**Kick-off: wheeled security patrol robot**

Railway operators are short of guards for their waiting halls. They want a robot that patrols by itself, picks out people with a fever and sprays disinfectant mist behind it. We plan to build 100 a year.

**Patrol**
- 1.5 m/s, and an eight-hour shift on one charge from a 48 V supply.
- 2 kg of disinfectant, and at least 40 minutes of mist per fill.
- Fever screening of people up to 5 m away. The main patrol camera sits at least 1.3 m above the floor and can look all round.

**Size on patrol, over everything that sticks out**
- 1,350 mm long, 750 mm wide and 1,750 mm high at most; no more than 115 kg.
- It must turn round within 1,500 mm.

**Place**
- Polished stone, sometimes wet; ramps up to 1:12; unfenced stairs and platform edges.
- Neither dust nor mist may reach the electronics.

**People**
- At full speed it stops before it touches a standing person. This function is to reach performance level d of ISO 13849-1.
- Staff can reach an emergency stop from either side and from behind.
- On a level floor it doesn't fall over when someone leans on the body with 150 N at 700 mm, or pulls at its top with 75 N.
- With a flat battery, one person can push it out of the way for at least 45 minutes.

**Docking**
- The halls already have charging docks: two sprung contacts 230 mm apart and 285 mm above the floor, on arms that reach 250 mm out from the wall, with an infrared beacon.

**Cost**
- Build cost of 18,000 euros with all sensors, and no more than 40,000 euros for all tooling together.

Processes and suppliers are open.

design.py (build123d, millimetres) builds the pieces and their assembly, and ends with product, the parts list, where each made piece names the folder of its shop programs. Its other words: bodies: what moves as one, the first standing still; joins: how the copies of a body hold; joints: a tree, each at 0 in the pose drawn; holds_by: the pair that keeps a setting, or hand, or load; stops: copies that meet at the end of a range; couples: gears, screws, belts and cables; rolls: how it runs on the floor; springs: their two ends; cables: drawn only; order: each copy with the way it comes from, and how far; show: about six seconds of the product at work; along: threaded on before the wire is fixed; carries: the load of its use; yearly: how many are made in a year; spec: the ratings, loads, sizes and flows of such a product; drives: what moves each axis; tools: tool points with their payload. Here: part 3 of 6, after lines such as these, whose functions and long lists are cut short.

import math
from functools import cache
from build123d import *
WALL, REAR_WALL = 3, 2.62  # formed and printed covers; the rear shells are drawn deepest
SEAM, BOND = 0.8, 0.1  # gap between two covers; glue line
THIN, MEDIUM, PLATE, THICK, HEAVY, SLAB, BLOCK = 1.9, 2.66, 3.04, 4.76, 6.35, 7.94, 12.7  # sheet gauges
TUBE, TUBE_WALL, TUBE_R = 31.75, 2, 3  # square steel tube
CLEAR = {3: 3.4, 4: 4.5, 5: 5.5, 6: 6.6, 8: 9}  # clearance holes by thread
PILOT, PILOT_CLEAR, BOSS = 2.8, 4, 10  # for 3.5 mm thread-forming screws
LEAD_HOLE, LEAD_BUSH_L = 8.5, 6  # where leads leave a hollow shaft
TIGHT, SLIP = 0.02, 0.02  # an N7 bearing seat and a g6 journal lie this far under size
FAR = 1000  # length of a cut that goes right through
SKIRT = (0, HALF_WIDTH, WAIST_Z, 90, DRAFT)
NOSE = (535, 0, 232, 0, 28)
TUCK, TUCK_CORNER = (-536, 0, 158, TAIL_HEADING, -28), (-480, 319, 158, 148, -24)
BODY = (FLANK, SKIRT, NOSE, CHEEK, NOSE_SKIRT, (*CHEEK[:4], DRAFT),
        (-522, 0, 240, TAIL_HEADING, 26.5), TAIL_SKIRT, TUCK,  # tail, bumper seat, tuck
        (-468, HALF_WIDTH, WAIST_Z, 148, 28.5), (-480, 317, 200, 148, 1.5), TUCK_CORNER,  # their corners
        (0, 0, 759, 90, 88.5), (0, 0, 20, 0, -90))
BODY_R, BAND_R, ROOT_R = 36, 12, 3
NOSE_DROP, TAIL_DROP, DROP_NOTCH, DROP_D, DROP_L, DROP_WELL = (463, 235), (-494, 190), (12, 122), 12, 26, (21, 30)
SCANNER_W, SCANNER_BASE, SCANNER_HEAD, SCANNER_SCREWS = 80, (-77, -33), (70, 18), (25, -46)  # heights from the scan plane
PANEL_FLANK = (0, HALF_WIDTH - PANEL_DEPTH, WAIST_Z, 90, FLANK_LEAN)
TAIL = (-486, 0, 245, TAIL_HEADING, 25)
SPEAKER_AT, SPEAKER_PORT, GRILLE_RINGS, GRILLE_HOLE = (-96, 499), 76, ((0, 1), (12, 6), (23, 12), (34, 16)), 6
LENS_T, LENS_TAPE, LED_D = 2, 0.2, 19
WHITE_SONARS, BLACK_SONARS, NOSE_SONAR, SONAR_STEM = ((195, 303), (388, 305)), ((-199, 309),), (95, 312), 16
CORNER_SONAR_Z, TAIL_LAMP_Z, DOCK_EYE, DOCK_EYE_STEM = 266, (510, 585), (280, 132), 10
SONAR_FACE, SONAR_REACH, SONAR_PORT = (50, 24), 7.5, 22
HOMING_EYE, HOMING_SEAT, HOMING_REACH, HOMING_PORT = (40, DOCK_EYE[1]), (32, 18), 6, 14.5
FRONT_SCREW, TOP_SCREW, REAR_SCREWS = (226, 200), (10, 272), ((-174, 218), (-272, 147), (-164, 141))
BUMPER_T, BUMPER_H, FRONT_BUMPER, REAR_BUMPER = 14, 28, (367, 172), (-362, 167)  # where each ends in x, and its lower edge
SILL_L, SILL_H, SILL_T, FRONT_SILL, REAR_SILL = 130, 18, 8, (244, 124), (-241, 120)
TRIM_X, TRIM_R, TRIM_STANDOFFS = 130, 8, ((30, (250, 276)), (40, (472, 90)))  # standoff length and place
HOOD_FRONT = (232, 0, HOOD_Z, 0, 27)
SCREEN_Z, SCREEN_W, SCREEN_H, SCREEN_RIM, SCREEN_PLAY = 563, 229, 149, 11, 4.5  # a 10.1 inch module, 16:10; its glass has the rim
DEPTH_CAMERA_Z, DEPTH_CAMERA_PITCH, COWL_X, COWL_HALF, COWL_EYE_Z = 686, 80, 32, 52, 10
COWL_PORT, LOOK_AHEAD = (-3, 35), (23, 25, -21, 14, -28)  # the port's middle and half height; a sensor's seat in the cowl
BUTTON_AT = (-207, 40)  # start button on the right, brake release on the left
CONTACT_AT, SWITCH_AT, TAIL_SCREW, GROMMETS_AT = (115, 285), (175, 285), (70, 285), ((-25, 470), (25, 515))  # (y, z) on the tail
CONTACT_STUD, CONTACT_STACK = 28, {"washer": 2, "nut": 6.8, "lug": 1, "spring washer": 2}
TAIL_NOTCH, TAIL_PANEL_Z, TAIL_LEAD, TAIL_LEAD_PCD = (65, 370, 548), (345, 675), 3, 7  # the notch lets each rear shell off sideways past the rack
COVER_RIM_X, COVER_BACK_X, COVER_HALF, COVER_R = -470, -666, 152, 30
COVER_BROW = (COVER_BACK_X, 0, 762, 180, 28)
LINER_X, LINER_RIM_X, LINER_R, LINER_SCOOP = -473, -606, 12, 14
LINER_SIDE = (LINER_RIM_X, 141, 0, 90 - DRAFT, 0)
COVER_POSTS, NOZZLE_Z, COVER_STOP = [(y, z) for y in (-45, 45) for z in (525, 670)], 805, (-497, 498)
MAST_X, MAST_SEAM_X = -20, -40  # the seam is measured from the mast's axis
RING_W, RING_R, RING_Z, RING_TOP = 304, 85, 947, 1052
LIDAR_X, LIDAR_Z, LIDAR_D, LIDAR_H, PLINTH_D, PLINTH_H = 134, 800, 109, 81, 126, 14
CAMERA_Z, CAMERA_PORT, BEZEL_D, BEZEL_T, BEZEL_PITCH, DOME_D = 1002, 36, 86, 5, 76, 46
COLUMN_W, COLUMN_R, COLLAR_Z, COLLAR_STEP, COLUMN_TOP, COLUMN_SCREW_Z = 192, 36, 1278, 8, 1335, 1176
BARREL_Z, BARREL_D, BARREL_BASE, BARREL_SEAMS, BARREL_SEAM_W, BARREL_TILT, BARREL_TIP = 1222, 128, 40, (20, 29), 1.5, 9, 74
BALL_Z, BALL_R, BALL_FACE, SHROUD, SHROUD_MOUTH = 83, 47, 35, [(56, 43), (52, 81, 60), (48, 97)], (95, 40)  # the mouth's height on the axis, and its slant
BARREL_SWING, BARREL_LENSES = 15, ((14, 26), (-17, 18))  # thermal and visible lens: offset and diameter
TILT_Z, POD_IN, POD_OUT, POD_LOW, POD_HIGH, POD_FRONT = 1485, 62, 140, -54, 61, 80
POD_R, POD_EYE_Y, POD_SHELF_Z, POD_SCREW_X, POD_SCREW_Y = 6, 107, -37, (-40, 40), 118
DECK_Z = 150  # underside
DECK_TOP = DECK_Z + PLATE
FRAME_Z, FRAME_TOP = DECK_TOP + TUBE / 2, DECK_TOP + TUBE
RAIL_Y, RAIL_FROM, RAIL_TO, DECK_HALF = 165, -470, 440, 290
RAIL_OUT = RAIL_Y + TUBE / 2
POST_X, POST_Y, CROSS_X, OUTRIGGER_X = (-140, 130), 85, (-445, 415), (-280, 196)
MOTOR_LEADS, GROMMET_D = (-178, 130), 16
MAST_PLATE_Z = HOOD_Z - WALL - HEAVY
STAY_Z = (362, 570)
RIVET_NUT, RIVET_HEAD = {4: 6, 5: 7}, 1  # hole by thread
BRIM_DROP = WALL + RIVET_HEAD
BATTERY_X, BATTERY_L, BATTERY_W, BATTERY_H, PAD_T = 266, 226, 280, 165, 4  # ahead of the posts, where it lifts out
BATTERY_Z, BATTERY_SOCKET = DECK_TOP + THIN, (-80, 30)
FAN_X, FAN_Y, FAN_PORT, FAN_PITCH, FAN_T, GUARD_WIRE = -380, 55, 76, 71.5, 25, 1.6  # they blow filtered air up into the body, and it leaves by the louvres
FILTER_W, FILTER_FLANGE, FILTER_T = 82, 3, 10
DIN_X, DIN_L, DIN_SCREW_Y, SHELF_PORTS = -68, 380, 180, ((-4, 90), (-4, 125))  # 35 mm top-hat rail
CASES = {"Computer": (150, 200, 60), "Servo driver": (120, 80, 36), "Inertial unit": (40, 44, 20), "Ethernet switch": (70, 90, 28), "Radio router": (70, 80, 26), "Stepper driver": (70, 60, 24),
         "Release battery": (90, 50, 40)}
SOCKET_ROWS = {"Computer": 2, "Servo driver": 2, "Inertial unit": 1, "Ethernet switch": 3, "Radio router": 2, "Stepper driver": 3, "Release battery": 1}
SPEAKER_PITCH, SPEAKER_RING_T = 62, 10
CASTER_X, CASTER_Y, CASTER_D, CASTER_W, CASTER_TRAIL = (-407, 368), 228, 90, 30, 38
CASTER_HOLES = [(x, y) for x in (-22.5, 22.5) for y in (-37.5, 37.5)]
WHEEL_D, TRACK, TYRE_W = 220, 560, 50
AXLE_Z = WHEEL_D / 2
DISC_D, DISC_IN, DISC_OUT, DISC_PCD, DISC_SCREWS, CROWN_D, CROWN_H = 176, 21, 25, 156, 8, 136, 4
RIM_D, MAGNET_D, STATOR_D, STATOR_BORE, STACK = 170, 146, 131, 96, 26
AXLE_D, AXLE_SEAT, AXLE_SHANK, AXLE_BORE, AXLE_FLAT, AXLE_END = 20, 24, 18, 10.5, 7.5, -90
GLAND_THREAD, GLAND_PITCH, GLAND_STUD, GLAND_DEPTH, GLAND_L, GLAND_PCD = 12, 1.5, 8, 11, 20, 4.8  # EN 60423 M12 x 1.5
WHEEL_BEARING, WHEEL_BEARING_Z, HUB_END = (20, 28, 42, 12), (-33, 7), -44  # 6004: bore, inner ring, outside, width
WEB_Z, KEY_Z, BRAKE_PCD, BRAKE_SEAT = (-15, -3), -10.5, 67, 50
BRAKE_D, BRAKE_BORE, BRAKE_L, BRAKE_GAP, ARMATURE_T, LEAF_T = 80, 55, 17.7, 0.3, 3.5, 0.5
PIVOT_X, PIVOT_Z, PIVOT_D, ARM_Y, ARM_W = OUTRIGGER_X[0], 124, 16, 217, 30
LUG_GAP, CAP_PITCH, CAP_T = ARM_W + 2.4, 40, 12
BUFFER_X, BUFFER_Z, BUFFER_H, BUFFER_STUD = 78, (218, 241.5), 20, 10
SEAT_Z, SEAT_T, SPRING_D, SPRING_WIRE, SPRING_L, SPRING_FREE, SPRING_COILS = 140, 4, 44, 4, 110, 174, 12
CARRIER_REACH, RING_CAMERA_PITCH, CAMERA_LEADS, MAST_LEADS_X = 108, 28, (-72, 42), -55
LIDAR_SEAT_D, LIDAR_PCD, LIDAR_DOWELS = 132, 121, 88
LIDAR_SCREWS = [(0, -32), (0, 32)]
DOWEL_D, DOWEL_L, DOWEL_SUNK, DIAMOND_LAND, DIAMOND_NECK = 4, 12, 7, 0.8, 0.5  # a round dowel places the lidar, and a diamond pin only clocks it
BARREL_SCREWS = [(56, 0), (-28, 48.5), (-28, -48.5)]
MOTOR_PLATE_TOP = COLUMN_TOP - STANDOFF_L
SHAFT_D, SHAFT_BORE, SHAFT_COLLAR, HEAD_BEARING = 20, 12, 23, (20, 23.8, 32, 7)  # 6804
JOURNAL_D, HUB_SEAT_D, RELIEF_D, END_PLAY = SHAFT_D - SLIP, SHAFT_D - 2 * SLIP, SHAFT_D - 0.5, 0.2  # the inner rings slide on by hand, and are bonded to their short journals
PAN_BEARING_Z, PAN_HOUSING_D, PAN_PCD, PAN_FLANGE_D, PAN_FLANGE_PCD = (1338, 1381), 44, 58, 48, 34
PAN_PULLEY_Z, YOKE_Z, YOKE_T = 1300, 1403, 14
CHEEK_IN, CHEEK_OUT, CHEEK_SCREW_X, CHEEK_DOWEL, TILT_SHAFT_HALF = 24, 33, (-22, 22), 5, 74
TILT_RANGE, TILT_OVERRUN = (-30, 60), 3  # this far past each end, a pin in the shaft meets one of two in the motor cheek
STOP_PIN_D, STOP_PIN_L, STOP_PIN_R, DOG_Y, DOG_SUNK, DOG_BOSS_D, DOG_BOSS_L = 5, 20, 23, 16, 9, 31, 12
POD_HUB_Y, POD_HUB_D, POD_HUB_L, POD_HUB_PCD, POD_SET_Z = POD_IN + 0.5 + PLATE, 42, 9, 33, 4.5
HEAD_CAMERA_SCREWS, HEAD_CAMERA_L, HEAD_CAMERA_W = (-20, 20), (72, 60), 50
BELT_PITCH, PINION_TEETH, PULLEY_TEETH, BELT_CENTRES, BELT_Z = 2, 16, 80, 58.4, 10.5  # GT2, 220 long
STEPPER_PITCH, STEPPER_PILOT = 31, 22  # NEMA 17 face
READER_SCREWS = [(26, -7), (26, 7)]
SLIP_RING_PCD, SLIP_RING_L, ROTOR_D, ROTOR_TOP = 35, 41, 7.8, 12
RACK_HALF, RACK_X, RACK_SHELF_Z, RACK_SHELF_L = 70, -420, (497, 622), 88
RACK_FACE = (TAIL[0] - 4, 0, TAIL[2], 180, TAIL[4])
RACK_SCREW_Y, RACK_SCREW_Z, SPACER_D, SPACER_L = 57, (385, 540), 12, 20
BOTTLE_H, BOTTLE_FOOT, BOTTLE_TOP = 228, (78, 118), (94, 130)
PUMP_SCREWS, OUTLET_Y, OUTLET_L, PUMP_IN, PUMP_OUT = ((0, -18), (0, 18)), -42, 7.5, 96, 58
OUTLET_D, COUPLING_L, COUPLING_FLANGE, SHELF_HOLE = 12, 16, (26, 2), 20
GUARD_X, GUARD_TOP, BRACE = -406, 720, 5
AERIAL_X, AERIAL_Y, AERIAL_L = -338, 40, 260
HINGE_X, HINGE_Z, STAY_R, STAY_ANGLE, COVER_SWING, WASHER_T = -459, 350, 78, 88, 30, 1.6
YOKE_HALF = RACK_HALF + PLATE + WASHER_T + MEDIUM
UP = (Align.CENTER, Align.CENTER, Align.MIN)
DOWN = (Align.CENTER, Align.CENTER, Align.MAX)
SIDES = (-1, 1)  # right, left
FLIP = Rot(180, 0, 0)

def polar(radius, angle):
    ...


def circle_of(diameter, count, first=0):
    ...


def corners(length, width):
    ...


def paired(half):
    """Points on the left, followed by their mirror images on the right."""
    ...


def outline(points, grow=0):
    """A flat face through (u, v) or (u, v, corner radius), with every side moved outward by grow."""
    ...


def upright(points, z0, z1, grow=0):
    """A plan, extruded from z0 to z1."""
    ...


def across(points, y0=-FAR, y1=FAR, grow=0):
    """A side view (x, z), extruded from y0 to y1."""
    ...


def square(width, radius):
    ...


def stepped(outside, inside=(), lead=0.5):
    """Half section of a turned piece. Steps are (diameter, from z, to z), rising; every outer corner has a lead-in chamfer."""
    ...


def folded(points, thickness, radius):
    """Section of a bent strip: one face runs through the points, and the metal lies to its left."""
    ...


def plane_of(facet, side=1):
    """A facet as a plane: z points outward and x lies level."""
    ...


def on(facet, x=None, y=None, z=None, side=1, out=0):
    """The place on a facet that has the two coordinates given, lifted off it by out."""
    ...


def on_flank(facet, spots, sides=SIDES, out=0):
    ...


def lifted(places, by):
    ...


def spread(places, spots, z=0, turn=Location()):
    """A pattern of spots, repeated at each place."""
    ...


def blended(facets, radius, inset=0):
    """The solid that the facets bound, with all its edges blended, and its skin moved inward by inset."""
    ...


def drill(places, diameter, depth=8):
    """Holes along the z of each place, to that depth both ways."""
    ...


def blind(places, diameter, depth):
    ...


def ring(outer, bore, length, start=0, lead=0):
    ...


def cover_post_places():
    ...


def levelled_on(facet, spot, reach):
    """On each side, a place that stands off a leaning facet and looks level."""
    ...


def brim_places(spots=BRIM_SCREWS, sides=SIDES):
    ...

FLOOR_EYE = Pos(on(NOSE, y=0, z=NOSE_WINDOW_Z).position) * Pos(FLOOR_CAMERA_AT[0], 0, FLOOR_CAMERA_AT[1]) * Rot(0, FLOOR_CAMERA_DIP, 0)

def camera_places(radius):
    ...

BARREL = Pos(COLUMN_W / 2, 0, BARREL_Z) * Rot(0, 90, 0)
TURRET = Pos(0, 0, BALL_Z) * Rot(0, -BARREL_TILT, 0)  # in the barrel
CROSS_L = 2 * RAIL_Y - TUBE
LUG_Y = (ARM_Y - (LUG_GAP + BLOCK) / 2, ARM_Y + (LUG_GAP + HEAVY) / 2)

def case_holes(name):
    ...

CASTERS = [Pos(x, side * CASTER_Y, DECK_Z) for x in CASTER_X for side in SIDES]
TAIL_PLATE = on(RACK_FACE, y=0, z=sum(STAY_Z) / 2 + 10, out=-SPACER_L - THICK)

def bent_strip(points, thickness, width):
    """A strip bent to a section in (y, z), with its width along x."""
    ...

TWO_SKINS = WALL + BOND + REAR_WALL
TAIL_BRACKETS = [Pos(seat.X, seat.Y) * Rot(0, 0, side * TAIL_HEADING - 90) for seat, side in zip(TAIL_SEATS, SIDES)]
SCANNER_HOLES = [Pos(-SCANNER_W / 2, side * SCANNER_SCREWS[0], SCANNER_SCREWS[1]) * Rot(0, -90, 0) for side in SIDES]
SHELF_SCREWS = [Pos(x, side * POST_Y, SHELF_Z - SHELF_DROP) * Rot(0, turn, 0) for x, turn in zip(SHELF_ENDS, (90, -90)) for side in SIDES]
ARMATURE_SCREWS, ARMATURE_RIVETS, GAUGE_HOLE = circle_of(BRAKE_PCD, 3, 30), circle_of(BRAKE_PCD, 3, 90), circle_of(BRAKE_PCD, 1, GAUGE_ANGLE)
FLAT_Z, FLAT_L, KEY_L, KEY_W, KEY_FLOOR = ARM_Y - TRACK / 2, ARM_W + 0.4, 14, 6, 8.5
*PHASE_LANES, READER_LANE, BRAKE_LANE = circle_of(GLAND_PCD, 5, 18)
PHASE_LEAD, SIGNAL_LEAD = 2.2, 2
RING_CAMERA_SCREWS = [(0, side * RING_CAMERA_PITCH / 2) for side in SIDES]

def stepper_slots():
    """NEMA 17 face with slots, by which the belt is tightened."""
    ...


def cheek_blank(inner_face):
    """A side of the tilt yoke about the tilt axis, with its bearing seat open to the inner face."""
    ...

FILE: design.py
STOP_LEAD = TILT_OVERRUN + math.degrees(math.asin(STOP_PIN_D / STOP_PIN_R))
TILT_STOPS = [polar(STOP_PIN_R, end + side * STOP_LEAD - 90) for end, side in zip(TILT_RANGE, SIDES)]
DOG = Pos(0, -DOG_BOSS_D / 2, -DOG_Y) * Rot(90, 0, 0)  # the shaft's pin points down when the pods are level


@cache
def make_motor_cheek():
    with BuildPart() as cheek:
        add(cheek_blank(1))
        extrude(stepper_slots(), CHEEK_OUT, mode=Mode.SUBTRACT)
        drill(TILT_STOPS, STOP_PIN_D - TIGHT, CHEEK_OUT)
    return cheek.part


@cache
def make_encoder_cheek():
    with BuildPart() as cheek:
        add(cheek_blank(0))
        drill(READER_SCREWS, 3, CHEEK_OUT)
    return cheek.part


SET_FLAT, SET_FLAT_L = 9, 9


@cache
def make_tilt_shaft():
    collar, journal, end = CHEEK_IN - END_PLAY / 4, CHEEK_IN + HEAD_BEARING[3], TILT_SHAFT_HALF
    boss_from, boss_to = [side * DOG_BOSS_L / 2 - DOG_Y for side in SIDES]
    with BuildPart() as shaft:
        revolve(stepped([(HUB_SEAT_D, -end, -journal), (JOURNAL_D, -journal, -collar), (SHAFT_COLLAR, -collar, boss_from), (DOG_BOSS_D, boss_from, boss_to),
                         (SHAFT_COLLAR, boss_to, collar), (JOURNAL_D, collar, journal), (HUB_SEAT_D, journal, end)], [(SHAFT_BORE, -end, end)]))
        blind([DOG], STOP_PIN_D - TIGHT, DOG_BOSS_D / 2)
        with Locations(*[(0, SET_FLAT + 5, side * TILT_SHAFT_HALF) for side in SIDES]):
            Box(SHAFT_D, 10, 2 * SET_FLAT_L, mode=Mode.SUBTRACT)
        blind([Pos(0, -SHAFT_D, 0) * Rot(90, 0, 0)], LEAD_HOLE, SHAFT_D)  # the camera leads enter here
    return shaft.part


@cache
def make_pod_hub():
    with BuildPart() as hub:
        revolve(stepped([(POD_HUB_D, 0, POD_HUB_L)], [(SHAFT_D, 0, POD_HUB_L)]))
        drill(circle_of(POD_HUB_PCD, 4, 45), CLEAR[3], POD_HUB_L)
        blind([Pos(0, POD_HUB_D, POD_SET_Z) * Rot(-90, 0, 0)], 4, POD_HUB_D)
    return hub.part


@cache
def make_pod_plate():
    inner = POD_HUB_Y - PLATE
    with BuildPart() as plate:
        add(bent_strip([(inner, 0), (inner, POD_SHELF_Z), (POD_OUT - 8, POD_SHELF_Z)], PLATE, 96))
        add(across([(-74, POD_SHELF_Z + 10, 5), (74, POD_SHELF_Z + 10, 5), (74, POD_HIGH - 5, 5), (-74, POD_HIGH - 5, 5)], inner, POD_HUB_Y))
        centre = [Pos(0, POD_HUB_Y, 0) * Rot(90, 0, 0)]
        drill(centre, SHAFT_D + 1)
        drill(spread(centre, circle_of(POD_HUB_PCD, 4, 45)), 3)
        drill([(x, POD_EYE_Y, POD_SHELF_Z) for x in HEAD_CAMERA_SCREWS], CLEAR[4])
        drill([(x, POD_SCREW_Y, POD_SHELF_Z) for x in POD_SCREW_X], 3)
    return plate.part


# ---- Sprayer rack and cover hinge
def off_hinge(radius, angle):
    x, z = polar(radius, angle)
    return HINGE_X + x, HINGE_Z + z


KNOB_AT = off_hinge(STAY_R, STAY_ANGLE)


def crossed(x0, z0, x1, z1):
    """The four windows round a cross brace."""
    rim = [(x0, z0), (x1, z0), (x1, z1), (x0, z1)]
    return [outline([(*p, BRACE / 2 + 1.5) for p in (rim[k - 1], rim[k], ((x0 + x1) / 2, (z0 + z1) / 2))], -BRACE / 2) for k in range(4)]


@cache
def make_rack_side():
    """Drawn in side view, with y as the height above the floor."""
    (low, high), rear, front = RACK_SHELF_Z, RACK_X - 46, RACK_X + 48
    slope = lambda z, out=0: (on(RACK_FACE, y=0, z=z).position.X - out, z)
    with BuildPart() as side:
        with BuildSketch():
            add(outline([(HINGE_X - 9, HINGE_Z - 9, 8), (*slope(HINGE_Z - 9), 2), (*slope(high + 5), 2), (front, high + 5, 2), (front, GUARD_TOP, 5), (GUARD_X, GUARD_TOP, 5), (GUARD_X, high + 5, 2),
                         (rear, high + 5, 2)]))
            add(crossed(rear + 4, low + 2, front - 4, high - 5) + crossed(GUARD_X + 2, high + 3, front - 2, GUARD_TOP - 2), mode=Mode.SUBTRACT)
            add(outline([(front, high - 8, 2), (*slope(high - 8, 10), 2), (front, low + 25, 2)]), mode=Mode.SUBTRACT)
            add(crossed(rear + 4, low - 56, RACK_X + 12, low - 5), mode=Mode.SUBTRACT)
        extrude(amount=PLATE / 2, both=True)
        drill([KNOB_AT], 6)
        drill([(HINGE_X, HINGE_Z)], 6.2)
    return side.part


@cache
def make_rack_shelf():
    half = RACK_SHELF_L / 2
    with BuildPart() as shelf:
        add(across(folded([(-half, 11), (-half, -THIN), (half, -THIN), (half, 11)], THIN, THIN), -RACK_HALF, RACK_HALF))
        drill(PUMP_SCREWS, CLEAR[4])
        drill([(0, OUTLET_Y)], SHELF_HOLE)
    return shelf.part


def rack_bar(pitch, hole, thickness=PLATE):
    with BuildPart() as bar:
        Box(2 * RACK_HALF, 24, thickness, align=UP)
        with GridLocations(pitch, 0, 2, 1):
            Hole(hole / 2)
    return bar.part


@cache
def make_rack_foot():
    return rack_bar(2 * RACK_SCREW_Y, CLEAR[5])


@cache
def make_aerial_bar():
    return rack_bar(2 * AERIAL_Y, 6, HEAVY)


@cache
def make_guard_bar():
    """Two keep the bottle upright when the robot brakes, and the lower one carries the level switch."""
    with BuildPart() as bar:
        Box(10, 2 * RACK_HALF, PLATE, align=UP)
    return bar.part


@cache
def make_rack_spacer():
    return ring(SPACER_D, CLEAR[5], SPACER_L, lead=0.5)


@cache
def make_cover_yoke():
    low, high = COVER_POSTS[0][1] - 18, COVER_POSTS[1][1] + 18
    leg = [(LINER_X - 1, high), (LINER_X + 14, high, 5), (LINER_X + 40, KNOB_AT[1] + 24, 10), (*off_hinge(STAY_R + 9, STAY_ANGLE - COVER_SWING - 7), 8),
           (HINGE_X + 4, HINGE_Z - 9, 6), (HINGE_X - 8.5, HINGE_Z - 9, 8), (LINER_X + 8, low, 1), (LINER_X - 1, low)]
    with BuildPart() as yoke:
        add(upright(folded([(0, YOKE_HALF), (LINER_X, YOKE_HALF), (LINER_X, -YOKE_HALF), (0, -YOKE_HALF)], MEDIUM, MEDIUM), 0, FAR))
        add(across(leg), mode=Mode.INTERSECT)
        drill([Pos(HINGE_X, 0, HINGE_Z) * Rot(90, 0, 0)], 8.2, FAR)
        with BuildSketch(Plane.XZ):  # the slot's ends stop the cover
            SlotArc(Edge.make_three_point_arc(*[off_hinge(STAY_R, STAY_ANGLE - k * COVER_SWING / 2) for k in range(3)]), 6.3)
        extrude(amount=FAR, both=True, mode=Mode.SUBTRACT)
        drill(cover_post_places(), CLEAR[5])
    return yoke.part


@cache
def make_cover_post():
    length = LINER_X - COVER_BACK_X - 2 * WALL - BOND
    with BuildPart() as post:
        revolve(Plane.XZ * outline([(0, 0), (20, 0), (20, 3), (12, 16), (11, length), (3, length), (3, length - 13), (0, length - 13)]))
    return post.part


# ---- Standard parts
HEADS = {"ISO4762": {3: (5.5, 3, 2.5), 4: (7, 4, 3), 5: (8.5, 5, 4), 6: (10, 6, 5), 8: (13, 8, 6)},  # diameter, height, key
         "ISO7380": {3: (5.7, 1.65, 2), 4: (7.6, 2.2, 2.5), 5: (9.5, 2.75, 3)}, "TAPPING": {3.5: (6.6, 2.6, 2.5)}}


def turned(*points):
    with BuildPart() as part:
        revolve(Plane.XZ * outline(points))
    return part.part


def hexagon(flats, z0, z1):
    return upright(circle_of(flats / math.cos(math.pi / 6), 6), z0, z1)


@cache
def make_screw(name):
    standard, size = name.split()
    d, length = map(float, size.lstrip("M").split("x"))
    head, height, key = HEADS[standard][d]
    crown = [(head / 2, 0.9 * height), (0.45 * head, height)] if standard == "ISO4762" else [(head / 2, 0.2 * height), (0.42 * head, 0.6 * height), (0.25 * head, height)]
    with BuildPart() as screw:
        add(turned((0, -length), (0.4 * d, -length), (d / 2, 0.1 * d - length), (d / 2, 0), (head / 2, 0), *crown, (0, height)))
        add(hexagon(key, 0.4 * height, height), mode=Mode.SUBTRACT)
    return screw.part


@cache
def make_shoulder_screw(d, length, thread, thread_length, head, height):
    with BuildPart() as screw:
        revolve(stepped([(thread, -thread_length, 0), (d - 0.04, 0, length), (head, length, length + height)], lead=0.3))
        add(hexagon(d / 2, length + height / 2, length + height), mode=Mode.SUBTRACT)
    return screw.part


@cache
def make_diamond_pin():
    """Its head is relieved to two lands, which stand across the line to the round dowel."""
    tip = math.sqrt(DOWEL_D ** 2 - DIAMOND_LAND ** 2) / 2 + DIAMOND_LAND / 2 / math.tan(math.radians(30))
    waist, neck = tip * math.tan(math.radians(30)), DOWEL_SUNK - DIAMOND_NECK
    with BuildPart() as pin:
        revolve(stepped([(DOWEL_D + TIGHT, 0, neck), (DOWEL_D - DIAMOND_NECK, neck, DOWEL_SUNK), (DOWEL_D, DOWEL_SUNK, DOWEL_L)], lead=0.4))  # p6 shank, grinding relief, head
        with BuildSketch(Plane.XY.offset(DOWEL_SUNK)):
            Circle(DOWEL_D)
            add(outline([(waist, 0), (0, tip), (-waist, 0), (0, -tip)]), mode=Mode.SUBTRACT)
        extrude(amount=DOWEL_L, mode=Mode.SUBTRACT)
    return pin.part


@cache
def make_set_screw(d, length, dog=0):
    with BuildPart() as screw:
        revolve(stepped([(0.7 * d, -length, dog - length), (d, dog - length, 0)] if dog else [(d, -length, 0)]))
        add(hexagon(d / 2, -0.4 * d, 0), mode=Mode.SUBTRACT)
    return screw.part


@cache
def make_nut(d, flats, height, stud=0):
    """A nut or hexagon standoff; with a stud below it, the thread is blind."""
    with BuildPart() as nut:
        add(hexagon(flats, 0, height))
        blind([(0, 0, height)], d, min(height - 1.5, 12) if stud else height)
        if stud:
            Cylinder(d / 2, stud, align=DOWN)
    return nut.part


@cache
def make_hexagon_bolt(d, length, flats, height):
    with BuildPart() as bolt:
        add(hexagon(flats, 0, height))
        Cylinder(d / 2, length, align=DOWN)
    return bolt.part


@cache
def make_flanged(bore, d, length, flange, thick):
    """A rivet nut, bush or panel unit; the flange stands on z = 0."""
    with BuildPart() as part:
        revolve(stepped([(d, -length, 0), (flange, 0, thick)], [(bore, -length, thick)], 0))
    return part.part


def make_small_rivet_nut(head=RIVET_HEAD):
    return make_flanged(4, RIVET_NUT[4], 8.7, 9, head)


@cache
def make_ring(outer, bore, length, start=0):
    return ring(outer, bore, length, start)


@cache
def make_inner_ring(bearing):
    bore, shoulder, _, width = bearing
    return ring(shoulder, bore, width, lead=0.3)


@cache
def make_outer_ring(bearing):
    _, shoulder, outside, width = bearing
    return ring(outside, shoulder + 0.2, width, lead=0.3)


@cache
def make_key():
    with BuildPart() as key:
        with BuildSketch():
            SlotOverall(KEY_L, KEY_W)
        extrude(amount=KEY_W)
    return key.part


@cache
def make_circlip():
    with BuildPart() as clip:
        add(ring(SHAFT_COLLAR + 0.6, SHAFT_D - 1, 1.2))
        with Locations((SHAFT_D / 2, 0)):
            Box(8, 3, 4, mode=Mode.SUBTRACT)
    return clip.part


@cache
def make_buffer():
    return turned((0, -BUFFER_STUD), (3, -BUFFER_STUD), (3, 0), (10, 0), (10, BUFFER_H, 4), (0, BUFFER_H))


@cache
def make_lip_seal():
    lip = AXLE_D / 2 - 0.2  # drawn free
    return turned((AXLE_D / 2, 0), (17.5, 0), (17.5, 7), (15.5, 7), (15.5, 2), (12.5, 2), (12.5, 6), (lip, 6))


@cache
def make_v_ring():
    r = 0.98 * PAN_FLANGE_D / 2  # drawn free: it is stretched over the flange, and its lip is pressed back
    return turned((r, 2), (r + 4, -0.8), (r + 5, -0.8), (r + 2, 2.5), (r + 4, 3), (r + 4, 7), (r, 7))


@cache
def make_grommet(panel, hole=GROMMET_D, bore=10):
    r = hole / 2
    return turned((bore / 2, -panel - 2.5), (r, -panel - 2.5), (r + 1.2, -panel - 1), (r + 1.2, -panel), (r, -panel), (r, 0), (r + 2, 0), (r + 2, 2), (bore / 2, 2))


@cache
def make_sealing_grommet():
    with BuildPart() as grommet:
        add(make_grommet(WALL, GROMMET_D + 1.2, 0))  # drawn free: the hole squeezes it on the leads
        drill(circle_of(TAIL_LEAD_PCD, 3, 90), TAIL_LEAD)
    return grommet.part


@cache
def make_axle_gland():
    """Its insert seals and grips each of the five leads."""
    with BuildPart() as gland:
        add(turned((0, GLAND_STUD), (GLAND_THREAD / 2, GLAND_STUD), (GLAND_THREAD / 2, -13), (7.5, -13), (7.5, -GLAND_L, 3.5), (0, -GLAND_L)))
        add([hexagon(15, -4, 0), hexagon(15, -13, -6)])
        blind([(0, 0, GLAND_STUD)], 8, GLAND_STUD + GLAND_L / 2)
        drill(PHASE_LANES, PHASE_LEAD, GLAND_L)
        drill([READER_LANE, BRAKE_LANE], SIGNAL_LEAD, GLAND_L)
    return gland.part


@cache
def make_contact_lug():
    with BuildPart() as lug:
        Cylinder(7, CONTACT_STACK["lug"], align=UP)
        with Locations((0, -10)):
            Box(4, 10, CONTACT_STACK["lug"], align=UP)
        with Locations(Pos(0, -10, 3.2) * Rot(90, 0, 0)):
            Cylinder(3, 12, align=UP)
        Hole(4.2)
    return lug.part

@cache
def make_star_knob():
    with BuildPart() as knob:
        add(turned((0, 12), (3, 12), (3, 0), (8, 0), (7, 10), (16, 11), (16, 20, 3), (0, 20)))
        drill([(x, y, 16) for x, y in circle_of(38, 6)], 11)
    return knob.part


# ---- Hub motor kit, brake and encoder
SLOTS, POLES = 27, 30


@cache
def make_stator():
    with BuildPart() as stator:
        add(ring(STATOR_D, STATOR_BORE, STACK, -STACK / 2))
        with PolarLocations(STATOR_D / 2, SLOTS, 180 / SLOTS):
            Box(6, 2, STACK, mode=Mode.SUBTRACT)
    return stator.part


@cache
def make_windings():
    with BuildPart() as windings:
        for side in SIDES:
            with BuildSketch(Plane.XY.offset(side * STACK / 2)):
                Circle(STATOR_BORE / 2 + 5)
                Circle(STATOR_BORE / 2 + 3, mode=Mode.SUBTRACT)
                with PolarLocations(57.5, SLOTS):
                    Rectangle(11, 10)
            extrude(amount=side * 5)
    return windings.part


@cache
def make_magnet_ring():
    with BuildPart() as magnets:
        add(ring(MAGNET_D - 0.05, STATOR_D + 1.2, STACK + 2, -STACK / 2 - 1))
        with PolarLocations(STATOR_D / 2, POLES):
            Box(7, 1, STACK + 2, mode=Mode.SUBTRACT)
    return magnets.part


@cache
def make_brake_magnet():
    with BuildPart() as magnet:
        add(ring(BRAKE_D, BRAKE_BORE, BRAKE_L, lead=0.5))
        drill(circle_of(BRAKE_PCD, 3, 30), 4, 10)
    return magnet.part


@cache
def make_brake_armature():
    """Drawn released. It hangs by three rivets on its leaf spring and touches nothing else, so that the magnet draws it over the air gap."""
    with BuildPart() as armature:
        add(ring(BRAKE_D, BRAKE_SEAT + 3, ARMATURE_T))
        drill(ARMATURE_SCREWS, 7)  # clear of the screws' heads
        with Locations(*[(x, y, ARMATURE_T + LEAF_T) for x, y in ARMATURE_RIVETS]):
            Cylinder(1.5, LEAF_T, align=DOWN)
            Cylinder(2.7, 1.2, align=UP)
    return armature.part


@cache
def make_brake_spring():
    """A flat ring that bends between rivets and screws: it carries the torque, and draws the armature back."""
    with BuildPart() as leaf:
        add(ring(BRAKE_D - 2, BRAKE_BORE, LEAF_T))
        drill(ARMATURE_RIVETS, 3)
        drill(ARMATURE_SCREWS + GAUGE_HOLE, 3.1)
    return leaf.part


@cache
def make_wheel_reader():
    with BuildPart() as reader:
        Box(10, 18, 4.5, align=UP)
    return reader.part


# ---- Sprung caster; its plate's top is z = 0
CASTER_AXLE = Pos(-CASTER_TRAIL, 0, CASTER_D / 2 - DECK_Z) * Rot(90, 0, 0)
CASTER_PLATE_T = 4


@cache
def make_caster_plate():
    with BuildPart() as plate:
        add(upright(paired([(-34, 48, 8), (34, 48, 8)]), -CASTER_PLATE_T, 0))
        revolve(stepped([(20, -22, -19.1), (12, -19.1, -9), (58, -9, -CASTER_PLATE_T)], lead=0))
        drill(CASTER_HOLES, CLEAR[8])
    return plate.part


@cache
def make_caster_fork():
    with BuildPart() as fork:
        add(across([(-30, -15), (30, -15, 6), (52, -48, 10), (50, -70, 10), (24, -70, 8), (-30, -36, 8)], -24, 24))
        with Locations((0, 0, -19)):
            Box(200, 42, 100, align=DOWN, mode=Mode.SUBTRACT)
        add(ring(58, 0, 6, -15))
        drill([(0, 0, -14)], 12.2)
        with Locations(*[Pos(39, side * 24, -58) * Rot(-90 * side, 0, 0) for side in SIDES]):
            Cylinder(5, 2, align=UP)
    return fork.part


@cache
def make_caster_rocker():
    with BuildPart() as rocker:
        add(across([(-56, -122, 12), (38, -78, 3), (14, -52, 6), (-22, -52, 10), (-52, -92, 12)], -21, 21))
        with Locations(CASTER_AXLE):
            Cylinder(CASTER_D / 2 + 3, CASTER_W + 4, mode=Mode.SUBTRACT)
            Cylinder(5, 60, mode=Mode.SUBTRACT)
        with Locations((-4, 0, -52)):
            Cylinder(14, 29, align=UP)  # elastomer spring
    return rocker.part


@cache
def make_caster_axle():
    with BuildPart() as axle:
        revolve(stepped([(15, -24, -21), (10, -21, 21), (15, 21, 24)]))
    return axle.part


@cache
def make_caster_wheel():
    r, w = CASTER_D / 2 - 8, CASTER_W / 2
    return turned(*paired([(5.05, w + 1.8), (12, w + 1.8), (14, w - 4), (r - 5, w - 4), (r - 3, w), (r, w)]))


@cache
def make_caster_tread():
    return turned(*paired([(CASTER_D / 2 - 8, CASTER_W / 2), (CASTER_D / 2, CASTER_W / 2, 6)]))


@cache
def make_tyre():
    return turned(*paired([(RIM_D / 2 + 0.05, DISC_IN), (DISC_D / 2 + 0.5, DISC_IN), (DISC_D / 2 + 3, TYRE_W / 2, 3), (WHEEL_D / 2, TYRE_W / 2, 14)]))


# ---- Head drives
STEPPER_W, STEPPER_L = 42.3, 40


@cache
def make_stepper():
    with BuildPart() as motor:
        Box(STEPPER_W, STEPPER_W, STEPPER_L, align=DOWN)
        chamfer(motor.edges().filter_by(Axis.Z), 4.5)
        Cylinder(STEPPER_PILOT / 2, 2, align=UP)
        drill([(0, 0)], 5.2)
        blind(corners(STEPPER_PITCH, STEPPER_PITCH), 3, 4.5)
        with Locations((0, 14, -STEPPER_L)):
            Box(14, 6, 10, mode=Mode.SUBTRACT)  # keyed socket
    return motor.part


@cache
def make_stepper_shaft():
    with BuildPart() as shaft:
        revolve(stepped([(5, -7, 24)], lead=0.3))
        with Locations((4, 0, 9)):
            Box(4, 5, 15, align=UP, mode=Mode.SUBTRACT)
    return shaft.part


def pitch_radius(teeth):
    return teeth * BELT_PITCH / (2 * math.pi)


@cache
def make_pulley(teeth, bore, hub):
    tip = pitch_radius(teeth) - 0.254
    with BuildPart() as pulley:
        with BuildSketch(Plane.XY.offset(BELT_Z)):
            Circle(tip)
            with PolarLocations(tip - 0.15, teeth):
                Circle(0.62, mode=Mode.SUBTRACT)
        extrude(amount=3.5, both=True)
        with Locations((0, 0, BELT_Z - 4), (0, 0, BELT_Z + 4)):
            Cylinder(tip + 2, 1)
        Cylinder(hub / 2, BELT_Z - 4.5, align=UP)
        Hole(bore / 2)
        blind([Pos(hub, 0, 3) * Rot(0, 90, 0)], 3, hub)
    return pulley.part


@cache
def make_belt():
    large, small = pitch_radius(PULLEY_TEETH), pitch_radius(PINION_TEETH)
    wrap = 90 + math.degrees(math.asin((large - small) / BELT_CENTRES))
    with BuildPart() as belt:
        for lift, mode in ((0.38, Mode.ADD), (-0.254, Mode.SUBTRACT)):
            (x0, y0), (x1, y1) = polar(large + lift, wrap), polar(small + lift, wrap)
            with BuildSketch():
                with BuildLine():
                    ThreePointArc((x0, -y0), (large + lift, 0), (x0, y0))
                    ThreePointArc((x1 - BELT_CENTRES, y1), (-BELT_CENTRES - small - lift, 0), (x1 - BELT_CENTRES, -y1))
                    for side in SIDES:
                        Line((x0, side * y0), (x1 - BELT_CENTRES, side * y1))
                make_face()
            extrude(amount=3, both=True, mode=mode)
    return belt.part


@cache
def make_head_reader():
    with BuildPart() as reader:
        add(upright(paired([(17.9, 11, 1), (32, 11, 1)]), 0, 10))
        drill(READER_SCREWS, CLEAR[3], 10)
    return reader.part


@cache
def make_slip_ring():
    with BuildPart() as case:
        revolve(stepped([(22, -SLIP_RING_L, 0), (44, 0, 2.5)], [(0, -SLIP_RING_L, -10), (ROTOR_D + 0.2, -10, 2.5)], 0.3))
        drill(circle_of(SLIP_RING_PCD, 3), CLEAR[3], 3)
    return case.part


# ---- Sensors, lamps and electrics
CASE_FOOT = 3


def case_sockets(name):
    length, width, _ = CASES[name]
    return [(12 + 18 * row - length / 2, 20 * k - 10 * (width // 22 - 1)) for row in range(SOCKET_ROWS[name]) for k in range(width // 22)]


@cache
def make_case(name):
    """A boxed unit on its foot plate, with rows of sockets in its top and fins beside them."""
    length, width, height = CASES[name]
    with BuildPart() as case:
        Box(length, width, height, align=UP)
        chamfer(case.faces().sort_by(Axis.Z)[-1].edges(), 1.5)
        Box(length + 28, width, CASE_FOOT, align=UP)
        drill(case_holes(name), CLEAR[4])
        with Locations(*[(x, y, height) for x, y in case_sockets(name)]):
            Box(12, 15, 14, mode=Mode.SUBTRACT)
        if length > 100:
            with Locations((22, 0, height)), GridLocations(0, 8, 1, width // 8 - 1):
                Box(length - 44, 5, 16, mode=Mode.SUBTRACT)
    return case.part


@cache
def make_din_rail():
    with BuildPart() as rail:
        add(across([(-17.5, 7.5), (-17.5, 6.5), (-13.5, 6.5), (-13.5, 0), (13.5, 0), (13.5, 6.5), (17.5, 6.5), (17.5, 7.5), (12.5, 7.5), (12.5, 1), (-12.5, 1), (-12.5, 7.5)], -DIN_L / 2, DIN_L / 2))
        drill([(0, side * DIN_SCREW_Y) for side in SIDES], CLEAR[4])
    return rail.part


@cache
def make_din_unit(width, tiers=(0,), poles=SIDES, terminal=10):
    half = [(17.5, 7.5), (17.5, 6.5), (16.75, 6.5), (16.75, 4.5), (18.5, 3), (45, 3), (45, 48), (23, 48), (23, 68)]
    with BuildPart() as unit:
        add(across([*half, *[(-x, z) for x, z in reversed(half)]], -width / 2, width / 2))
        blind([((34 + 7 * tier) * end, pole * width / 4, 48) for tier in tiers for end in SIDES for pole in poles], terminal, 8)
    return unit.part


@cache
def make_battery():
    with BuildPart() as battery:
        Box(BATTERY_L, BATTERY_W, BATTERY_H, align=UP)
        fillet(battery.edges().filter_by(Axis.Z), 6)
        with Locations((*BATTERY_SOCKET, BATTERY_H)):
            Box(36, 24, 14, align=UP)  # keyed power socket
    return battery.part


LIDAR_BAND = (6, 54)


@cache
def make_lidar():
    low, high = LIDAR_BAND
    with BuildPart() as lidar:
        add(turned((0, 0), (LIDAR_D / 2, 0), (LIDAR_D / 2, low), (LIDAR_D / 2 - 3, low), (LIDAR_D / 2 - 3, high), (LIDAR_D / 2, high), (LIDAR_D / 2, LIDAR_H, 8), (0, LIDAR_H)))
        drill(circle_of(LIDAR_DOWELS, 2), DOWEL_D + 0.05, 6)
        drill(LIDAR_SCREWS, 5, 10)
    return lidar.part


@cache
def make_safety_scanner():
    """It scans on z = 0, and is screwed on by its back."""
    (low, high), (head, top) = SCANNER_BASE, SCANNER_HEAD
    with BuildPart() as scanner:
        add(upright(square(SCANNER_W, 6), low, high))
        add(turned((0, high), (head / 2 - 6, high), (head / 2, top - 6), (head / 2, top, 3), (0, top)))
        blind(SCANNER_HOLES, 5, 11)
    return scanner.part


@cache
def make_ring_camera():
    with BuildPart() as camera:
        add(upright(square(38, 3), 0, 22))
        add(turned((0, 22), (10, 22), (10, 28), (15, 30), (15, 36), (9, 39, 6), (0, 39)))
        drill(RING_CAMERA_SCREWS, 3)
    return camera.part


@cache
def make_dome():
    r = DOME_D / 2
    return turned((CAMERA_PORT / 2, 0), (r, 0), (r - 2, 4), (10, 8, 14), (0, 8), (0, 6), (9.5, 6, 12), (CAMERA_PORT / 2, 3))


@cache
def make_barrel():
    """Base ring and shroud of the fever camera."""
    r, (mouth, slant) = BARREL_D / 2, SHROUD_MOUTH
    with BuildPart() as barrel:
        revolve(Plane.XZ * outline([(0, 0), (r, 0), (r, BARREL_BASE, 3), *SHROUD, (0, SHROUD[-1][1])]))
        for z in BARREL_SEAMS:
            add(ring(BARREL_D + 2, BARREL_D - 2, BARREL_SEAM_W, z), mode=Mode.SUBTRACT)
        with Locations((0, 0, BALL_Z)):
            Sphere(BALL_R + BOND, mode=Mode.SUBTRACT)
        split(bisect_by=Plane(Pos(0, 0, mouth) * Rot(0, -slant, 0)), keep=Keep.BOTTOM)
        drill(BARREL_SCREWS, 4, 10)
    return barrel.part


@cache
def make_thermal_core():
    """The ball that is aimed in the shroud."""
    with BuildPart() as core:
        with BuildSketch(Plane.XZ):
            with BuildLine():
                ball = CenterArc((0, 0), BALL_R, -90, 110)
                Polyline(ball @ 1, (BARREL_TIP / 2, BALL_FACE), (0, BALL_FACE), ball @ 0)
            make_face()
        revolve(axis=Axis.Z)
        blind([(0, 0, BALL_FACE)], BARREL_TIP - 2 * WALL, LENS_T)
    return core.part


@cache
def make_barrel_face():
    with BuildPart() as face:
        Cylinder(BARREL_TIP / 2 - WALL, LENS_T, align=DOWN)
        for y, diameter in BARREL_LENSES:
            blind([(0, y)], diameter, LENS_T / 2)
    return face.part


@cache
def make_head_camera(length):
    """Stands on z = 0 and looks along x."""
    with BuildPart() as camera:
        add(upright(paired([(side * length / 2, HEAD_CAMERA_W / 2, 3) for side in SIDES]), 0, 62))
        with Locations(Pos(0, 0, -POD_SHELF_Z - PLATE) * Rot(0, 90, 0)):
            Cylinder(21, POD_FRONT - WALL - 2, align=UP)
        drill([(x, 0) for x in HEAD_CAMERA_SCREWS], 4, 7)
        with Locations((-length / 2, 0, -POD_SHELF_Z - PLATE)):
            Box(10, 14, 6, mode=Mode.SUBTRACT)  # keyed socket
    return camera.part


@cache
def make_depth_camera():
    with BuildPart() as camera:
        with BuildSketch():
            RectangleRounded(24, 90, 8)
        extrude(amount=-24)
        blind([(0, side * DEPTH_CAMERA_PITCH / 2) for side in SIDES], 3, 7)
        blind([(0, y) for y in (-25, 0, 25)], 10, 1)
    return camera.part


@cache
def make_screen():
    with BuildPart() as screen:
        with BuildSketch():
            RectangleRounded(SCREEN_W + 2 * SCREEN_RIM, SCREEN_H + 2 * SCREEN_RIM, 8)
        extrude(amount=LENS_T)
        Box(SCREEN_W, SCREEN_H, 22, align=DOWN)
    return screen.part


@cache
def make_sonar():
    with BuildPart() as sonar:
        with BuildSketch():
            SlotOverall(*SONAR_FACE)
        extrude(amount=5)
        chamfer(sonar.faces().sort_by(Axis.Z)[-1].edges(), 1.5)
        Cylinder((SONAR_STEM - BOND) / 2, 16, align=DOWN)
        with GridLocations(24, 0, 2, 1):
            add(ring(17, 14, 2, 3), mode=Mode.SUBTRACT)
    return sonar.part


@cache
def make_dock_eye():
    with BuildPart() as eye:
        add(upright(paired([(-14, 7, 2), (14, 7, 2)]), 0, 2))
        Cylinder((DOCK_EYE_STEM - BOND) / 2, 10, align=DOWN)
    return eye.part


@cache
def make_strobe():
    with BuildPart() as strobe:
        Box(130, 20, 3, align=UP)
        with GridLocations(21, 0, 6, 1):
            Cone(7, 4, 6, align=UP)
    return strobe.part


@cache
def make_bumper(end, low, side=0):
    """A pressure-sensitive edge, supplied bent to the body's plan."""
    tip = math.copysign(FAR, end)
    with BuildPart() as bumper:
        add(blended(BODY, BODY_R, -BUMPER_T))
        add(across([(end, low), (tip, low), (tip, low + BUMPER_H), (end, low + BUMPER_H)]), mode=Mode.INTERSECT)
        fillet([e for f in bumper.faces().filter_by(Plane.XY) for e in f.edges() if abs(e.center().X - end) > 1], 5)
        add(blended(BODY, BODY_R, -BOND), mode=Mode.SUBTRACT)
        if side:
            split(bisect_by=plane_of((0, SEAM / 2, 0, 90, 0), side))
    return bumper.part


@cache
def make_sill():
    with BuildPart() as sill:
        Box(SILL_L, SILL_H, SILL_T, align=UP)
        chamfer(sill.faces().sort_by(Axis.Z)[-1].edges(), 3)
    return sill.part


@cache
def make_button(thread, head, rise, depth):
    """A button, switch or socket for a round panel hole."""
    r, collar = thread / 2, thread / 2 + 3
    return turned((0, -depth), (r, -depth), (r, 0), (collar, 0), (collar, rise / 3), (r - 1, rise / 3), (r - 1, rise / 2), (head / 2, rise / 2), (head / 2, rise, rise / 3), (0, rise))


@cache
def make_key_barrel():
    """A lock or key switch for a 16 mm hole."""
    with BuildPart() as barrel:
        add(make_button(16, 12, 6, 20))
        with Locations((0, 0, 6)):
            Box(7, 1.6, 12, mode=Mode.SUBTRACT)
    return barrel.part


@cache
def make_drop_sensor():
    """It looks along z."""
    with BuildPart() as sensor:
        Cylinder(DROP_D / 2, DROP_L, align=DOWN)
        add(hexagon(17, 0, 4))
        blind([(0, 0, 4)], 10, 0.5)  # window
    return sensor.part


@cache
def make_speaker():
    with BuildPart() as speaker:
        add(upright(square(78, 10), 0, 1.5))
        Hole(34)
        add(turned((34, 0), (35, 0), (35, 3), (22, 18), (26, 18), (26, 32), (0, 32), (0, 9), (10, 13)))
        drill(corners(SPEAKER_PITCH, SPEAKER_PITCH), PILOT_CLEAR)
    return speaker.part


@cache
def make_fan():
    with BuildPart() as fan:
        add(upright(square(80, 4), 0, FAN_T))
        Hole(FAN_PORT / 2)
        Cylinder(16, FAN_T - 1, align=UP)
        with PolarLocations(27, 4, 45):
            Box(26, 3, 2, align=UP)
        with Locations((0, 0, FAN_T / 2 + 1)), PolarLocations(24, 7):
            Box(22, 20, 1.2, rotation=(45, 0, 0))
        drill(corners(FAN_PITCH, FAN_PITCH), CLEAR[4], FAN_T)
    return fan.part


@cache
def make_fan_guard():
    with BuildPart() as guard:
        for diameter in range(16, 80, 15):
            add(ring(diameter, diameter - 2 * GUARD_WIRE, GUARD_WIRE))
        for turn in (45, 135):
            Box(96, GUARD_WIRE, GUARD_WIRE, rotation=(0, 0, turn), align=UP)
        with Locations(*corners(FAN_PITCH, FAN_PITCH)):
            add(ring(CLEAR[4] + 2 * GUARD_WIRE, CLEAR[4], GUARD_WIRE))
    return guard.part


@cache
def make_filter_frame():
    with BuildPart() as frame:
        add(upright(square(FILTER_W, 4), 0, FILTER_FLANGE))
        Cylinder(FILTER_W / 2 - 1, FILTER_T + 2, align=UP)
        Hole(FAN_PORT / 2)
        with Locations((0, 0, FILTER_T)), PolarLocations(0, 4, angular_range=180):
            Box(FAN_PORT + 1, 2, 2, align=UP)
        drill(corners(FAN_PITCH, FAN_PITCH), CLEAR[4])
    return frame.part


@cache
def make_aerial():
    return turned((0, -8), (3, -8), (3, 0), (7, 0), (6, 14), (2.5, 24), (1.2, 60), (1.2, AERIAL_L), (0, AERIAL_L))


# ---- Sprayer
@cache
def make_bottle():
    flange, thick = COUPLING_FLANGE
    with BuildPart() as bottle:
        for inset, mode in ((0, Mode.ADD), (1.5, Mode.SUBTRACT)):
            for z, (length, width) in ((inset, BOTTLE_FOOT), (BOTTLE_H, BOTTLE_TOP)):
                with BuildSketch(Plane.XY.offset(z)):
                    RectangleRounded(length - 2 * inset, width - 2 * inset, 16 - inset)
            loft(mode=mode)
        with Locations((0, OUTLET_Y)):
            Cylinder(flange / 2 + 2, thick + 2, align=UP)
            Cylinder(flange / 2 + 0.5, thick + 0.5, align=UP, mode=Mode.SUBTRACT)
        with Locations((0, OUTLET_Y, -OUTLET_L)):  # a valve in the spigot shuts as the bottle is lifted; it is not drawn
            Cylinder((OUTLET_D - BOND) / 2, OUTLET_L + thick + 2, align=UP)
            Cylinder(2, OUTLET_L + thick + 2, align=UP, mode=Mode.SUBTRACT)
    return bottle.part


@cache
def make_bottle_socket():
    flange, thick = COUPLING_FLANGE
    with BuildPart() as socket:
        revolve(stepped([(12, -COUPLING_L, -11), (18, -11, -1.5), (SHELF_HOLE - 0.4, -1.5, 0), (flange, 0, thick)], [(4, -COUPLING_L, -OUTLET_L - 0.3), (OUTLET_D, -OUTLET_L - 0.3, thick)]))
    return socket.part


@cache
def make_bottle_lid():
    length, width = BOTTLE_TOP
    plan = paired([(-length / 2, width / 2, 16), (length / 2, width / 2, 16)])
    with BuildPart() as lid:
        add(upright(plan, -10, 10, 4))
        fillet(lid.faces().sort_by(Axis.Z)[-1].edges(), 6)
        with Locations(*[(side * (length / 2 + 4), 0, 0) for side in SIDES]):
            Box(3, 70, 26, align=DOWN)  # locking flaps
        add(upright(plan, -10, 0), mode=Mode.SUBTRACT)
        with Locations((0, 0, 10)):
            Cone(8, 6, 4, align=UP)  # breather
        Hole(1)
    return lid.part


@cache
def make_pump():
    with BuildPart() as pump:
        revolve(stepped([(52, 0, 8), (44, 8, 62), (54, 62, 104)], lead=1))
        drill(PUMP_SCREWS, 4)
        for mouth, way in ((PUMP_IN, -1), (PUMP_OUT, 1)):  # push-in elbows for 1/4 inch tube
            for radius, length, mode in ((5, 18, Mode.ADD), (2, 14, Mode.SUBTRACT)):
                with Locations(Pos(0, 0, mouth + 11 * way) * Rot(90, 0, 0)):
                    Cylinder(radius, -OUTLET_Y, align=UP, mode=mode)
                with Locations((0, OUTLET_Y, mouth + way * length / 2)):
                    Cylinder(1.2 * radius, length, mode=mode)
        drill([(0, 0, (PUMP_IN + PUMP_OUT) / 2)], 36, 11)  # its chamber
    return pump.part


@cache
def make_nozzle():
    return turned((2, -40), (4.8, -40), (4.8, -28), (6, -28), (6, 0), (9, 0), (9, 3), (4, 8), (0.15, 8), (0.15, 4), (2, 4))


# ---- Where the copies stand: right before left, rear before front, pan before tilt
def facing(origin, z, x=(0, 0, 1)):
    return Plane(origin, x, z).location


def both(x, z=0):
    """A piece drawn for the left side, and the same piece turned round for the right."""
    return [Pos(x, 0, z) * Rot(0, 0, turn) for turn in (180, 0)]


def outward(x, y, z):
    """A place on each side, with its z pointing outward and its y up."""
    return [hand * facing((0, y, 0), (0, 1, 0), (-1, 0, 0)) for hand in both(x, z)]


def side_view(x, y, z):
    return [Pos(x, side * y, z) * Rot(90, 0, 0) for side in SIDES]


def on_arms(x, z, turn=Location()):
    return [Pos(x, side * ARM_Y, z) * turn for side in SIDES]


def on_mast(z, spots=((0, 0),), turn=Location()):
    return spread([MAST], spots, z, turn)


def on_tail(spot, sides=SIDES):
    return [on(TAIL, y=spot[0], z=spot[1], side=side) for side in sides]


def behind(places, depth):
    """That far behind each place, facing the other way."""
    return spread(places, [(0, 0)], -depth, FLIP)


def on_studs(*under):
    """On the charging contacts' studs, on top of these parts."""
    return behind(on_tail(CONTACT_AT), TWO_SKINS + sum(CONTACT_STACK[name] for name in under))


HERE, MAST = [Location()], Pos(MAST_X, 0, 0)
WHEELS = outward(0, TRACK / 2, AXLE_Z)
CASTER_WHEELS = [caster * CASTER_AXLE for caster in CASTERS]
ARCHES, SPEAKERS = on_flank(SKIRT, [(0, 0)]), behind(on_flank(PANEL_FLANK, [SPEAKER_AT]), TWO_SKINS)
COWL = Pos(on(HOOD_FRONT, y=0, z=DEPTH_CAMERA_Z).position)
DEPTH_EYES = [place * Rot(0, 90, 0) for place in (COWL * Pos(COWL_X, 0, COWL_EYE_Z), FLOOR_EYE)]
START_BUTTON, RELEASE = lifted(brim_places([BUTTON_AT]), -BRIM_DROP)
COVER_BUTTON = on_flank(LINER_SIDE, [COVER_STOP], (-1,))
TAIL_DROPS, NOSE_DROPS = [[Pos(x, side * y, z) * FLIP for side in SIDES] for (x, y), z in ((TAIL_DROP, DECK_Z), (NOSE_DROP, DECK_Z - TRIM_STANDOFFS[1][0] - WALL))]
LOOK_AHEADS = [COWL * plane_of(LOOK_AHEAD, side).location for side in SIDES]
NOSE_SONARS, HOMING_EYES = levelled_on(NOSE, NOSE_SONAR, SONAR_REACH), levelled_on(TUCK, HOMING_EYE, HOMING_REACH)
LIDAR, BARREL_END, NOZZLE = on_mast(LIDAR_Z, [(LIDAR_X, 0)]), lifted([MAST * BARREL * TURRET], BALL_FACE), [on(COVER_BROW, y=0, z=NOZZLE_Z)]
RING_CAMERAS, RING_PORTS = [[MAST * place for place in camera_places(radius)] for radius in (CARRIER_REACH, RING_W / 2)]
TILT = MAST * Pos(0, 0, TILT_Z) * Rot(90, 0, 0)
CHEEKS = outward(MAST_X, CHEEK_OUT, TILT_Z)
PULLEYS = [*on_mast(PAN_PULLEY_Z), *behind([TILT], CHEEK_OUT + 1)]
PINIONS = spread(PULLEYS, [(-BELT_CENTRES, 0)])
STEPPERS = spread([*on_mast(MOTOR_PLATE_TOP - THICK), *behind([TILT], CHEEK_IN)], [(-BELT_CENTRES, 0)])
READERS = [*on_mast(COLUMN_TOP, turn=FLIP), CHEEKS[0]]
POD_HUBS = outward(MAST_X, POD_HUB_Y, TILT_Z)
HEAD_CAMERAS = on_mast(TILT_Z + POD_SHELF_Z + PLATE, paired([(0, -POD_EYE_Y)]))
WHEEL_BEARINGS = [wheel * Pos(0, 0, z) for wheel in WHEELS for z in WHEEL_BEARING_Z]
HEAD_BEARINGS = [MAST * Pos(0, 0, z) for z in PAN_BEARING_Z] + outward(MAST_X, CHEEK_IN, TILT_Z)
SPRING_Z, CAP_Z, AERIAL_Z = SEAT_Z + SEAT_T, AXLE_Z - AXLE_FLAT - CAP_T, RACK_SHELF_Z[1] + 5
UPPER_SEAT_Z, ADJUSTER_L, ADJUSTER_DOG = SPRING_Z + SPRING_L + SEAT_T, 50, 5
TRIM_FEET = {length: [Pos(x, y, DECK_Z) * FLIP for x, y in paired([spot])] for length, spot in TRIM_STANDOFFS}
GUARD_BARS = [Pos(RACK_X + RACK_SHELF_L / 2, 0, z) * Rot(0, 90, 0) for z in (RACK_SHELF_Z[1] + 24, GUARD_TOP - 7)]
PUMP, BOTTLE = [[Pos(RACK_X, 0, z)] for z in RACK_SHELF_Z]

AT = {
    # Welded frame
    "Deck": [Pos(0, 0, DECK_Z)],
    "Rail": [facing((RAIL_FROM, side * RAIL_Y, FRAME_Z), (1, 0, 0)) for side in SIDES],
    "Cross tube": [facing((x, -CROSS_L / 2, FRAME_Z), (0, 1, 0)) for x in sorted(CROSS_X + POST_X)],
    "Rear outrigger": [facing((OUTRIGGER_X[0], side * RAIL_OUT, FRAME_Z), (0, side, 0)) for side in SIDES],
    "Front outrigger": [facing((OUTRIGGER_X[1], side * RAIL_OUT, FRAME_Z), (0, side, 0)) for side in SIDES],
    "Rear tab": [place * Rot(0, turn, 0) for place, turn in zip(lifted(ARCHES, -REAR_WALL - THICK / 2), (0, 180))],
    "Front tab": [place * Rot(0, turn, 0) for place, turn in zip(lifted(ARCHES, -WALL - THICK / 2), (0, 180))],
    "Post": [Pos(x, side * POST_Y, FRAME_TOP) * Rot(0, 0, turn) for x, turn in zip(POST_X, (0, 180)) for side in SIDES],
    "Lower stay": [facing((POST_X[0] - TUBE / 2, side * POST_Y, STAY_Z[0]), (-1, 0, 0)) for side in SIDES],
    "Upper stay": [facing((POST_X[0] - TUBE / 2, side * POST_Y, STAY_Z[1]), (-1, 0, 0)) for side in SIDES],
    "Tail plate": [TAIL_PLATE],
    "Mast plate": [Pos(0, 0, MAST_PLATE_Z)],
    "Inner lug": side_view(PIVOT_X, LUG_Y[0], PIVOT_Z),
    "Outer lug": side_view(PIVOT_X, LUG_Y[1], PIVOT_Z),
    "Spring tower": both(BUFFER_X / 2),
    "Shell bracket": both(TOP_SCREW[0]),
    "Tail bracket": TAIL_BRACKETS,
    "Scanner bracket": HERE,
    "Battery tray": [Pos(BATTERY_X, 0, DECK_TOP) * Rot(0, 0, 90)],
    "Caster pad": lifted(CASTERS, PLATE),
    "Frame rivet nut": [Pos(BATTERY_X, side * RAIL_Y, FRAME_TOP) for side in SIDES] + lifted(SHELF_SCREWS, -RIVET_HEAD),
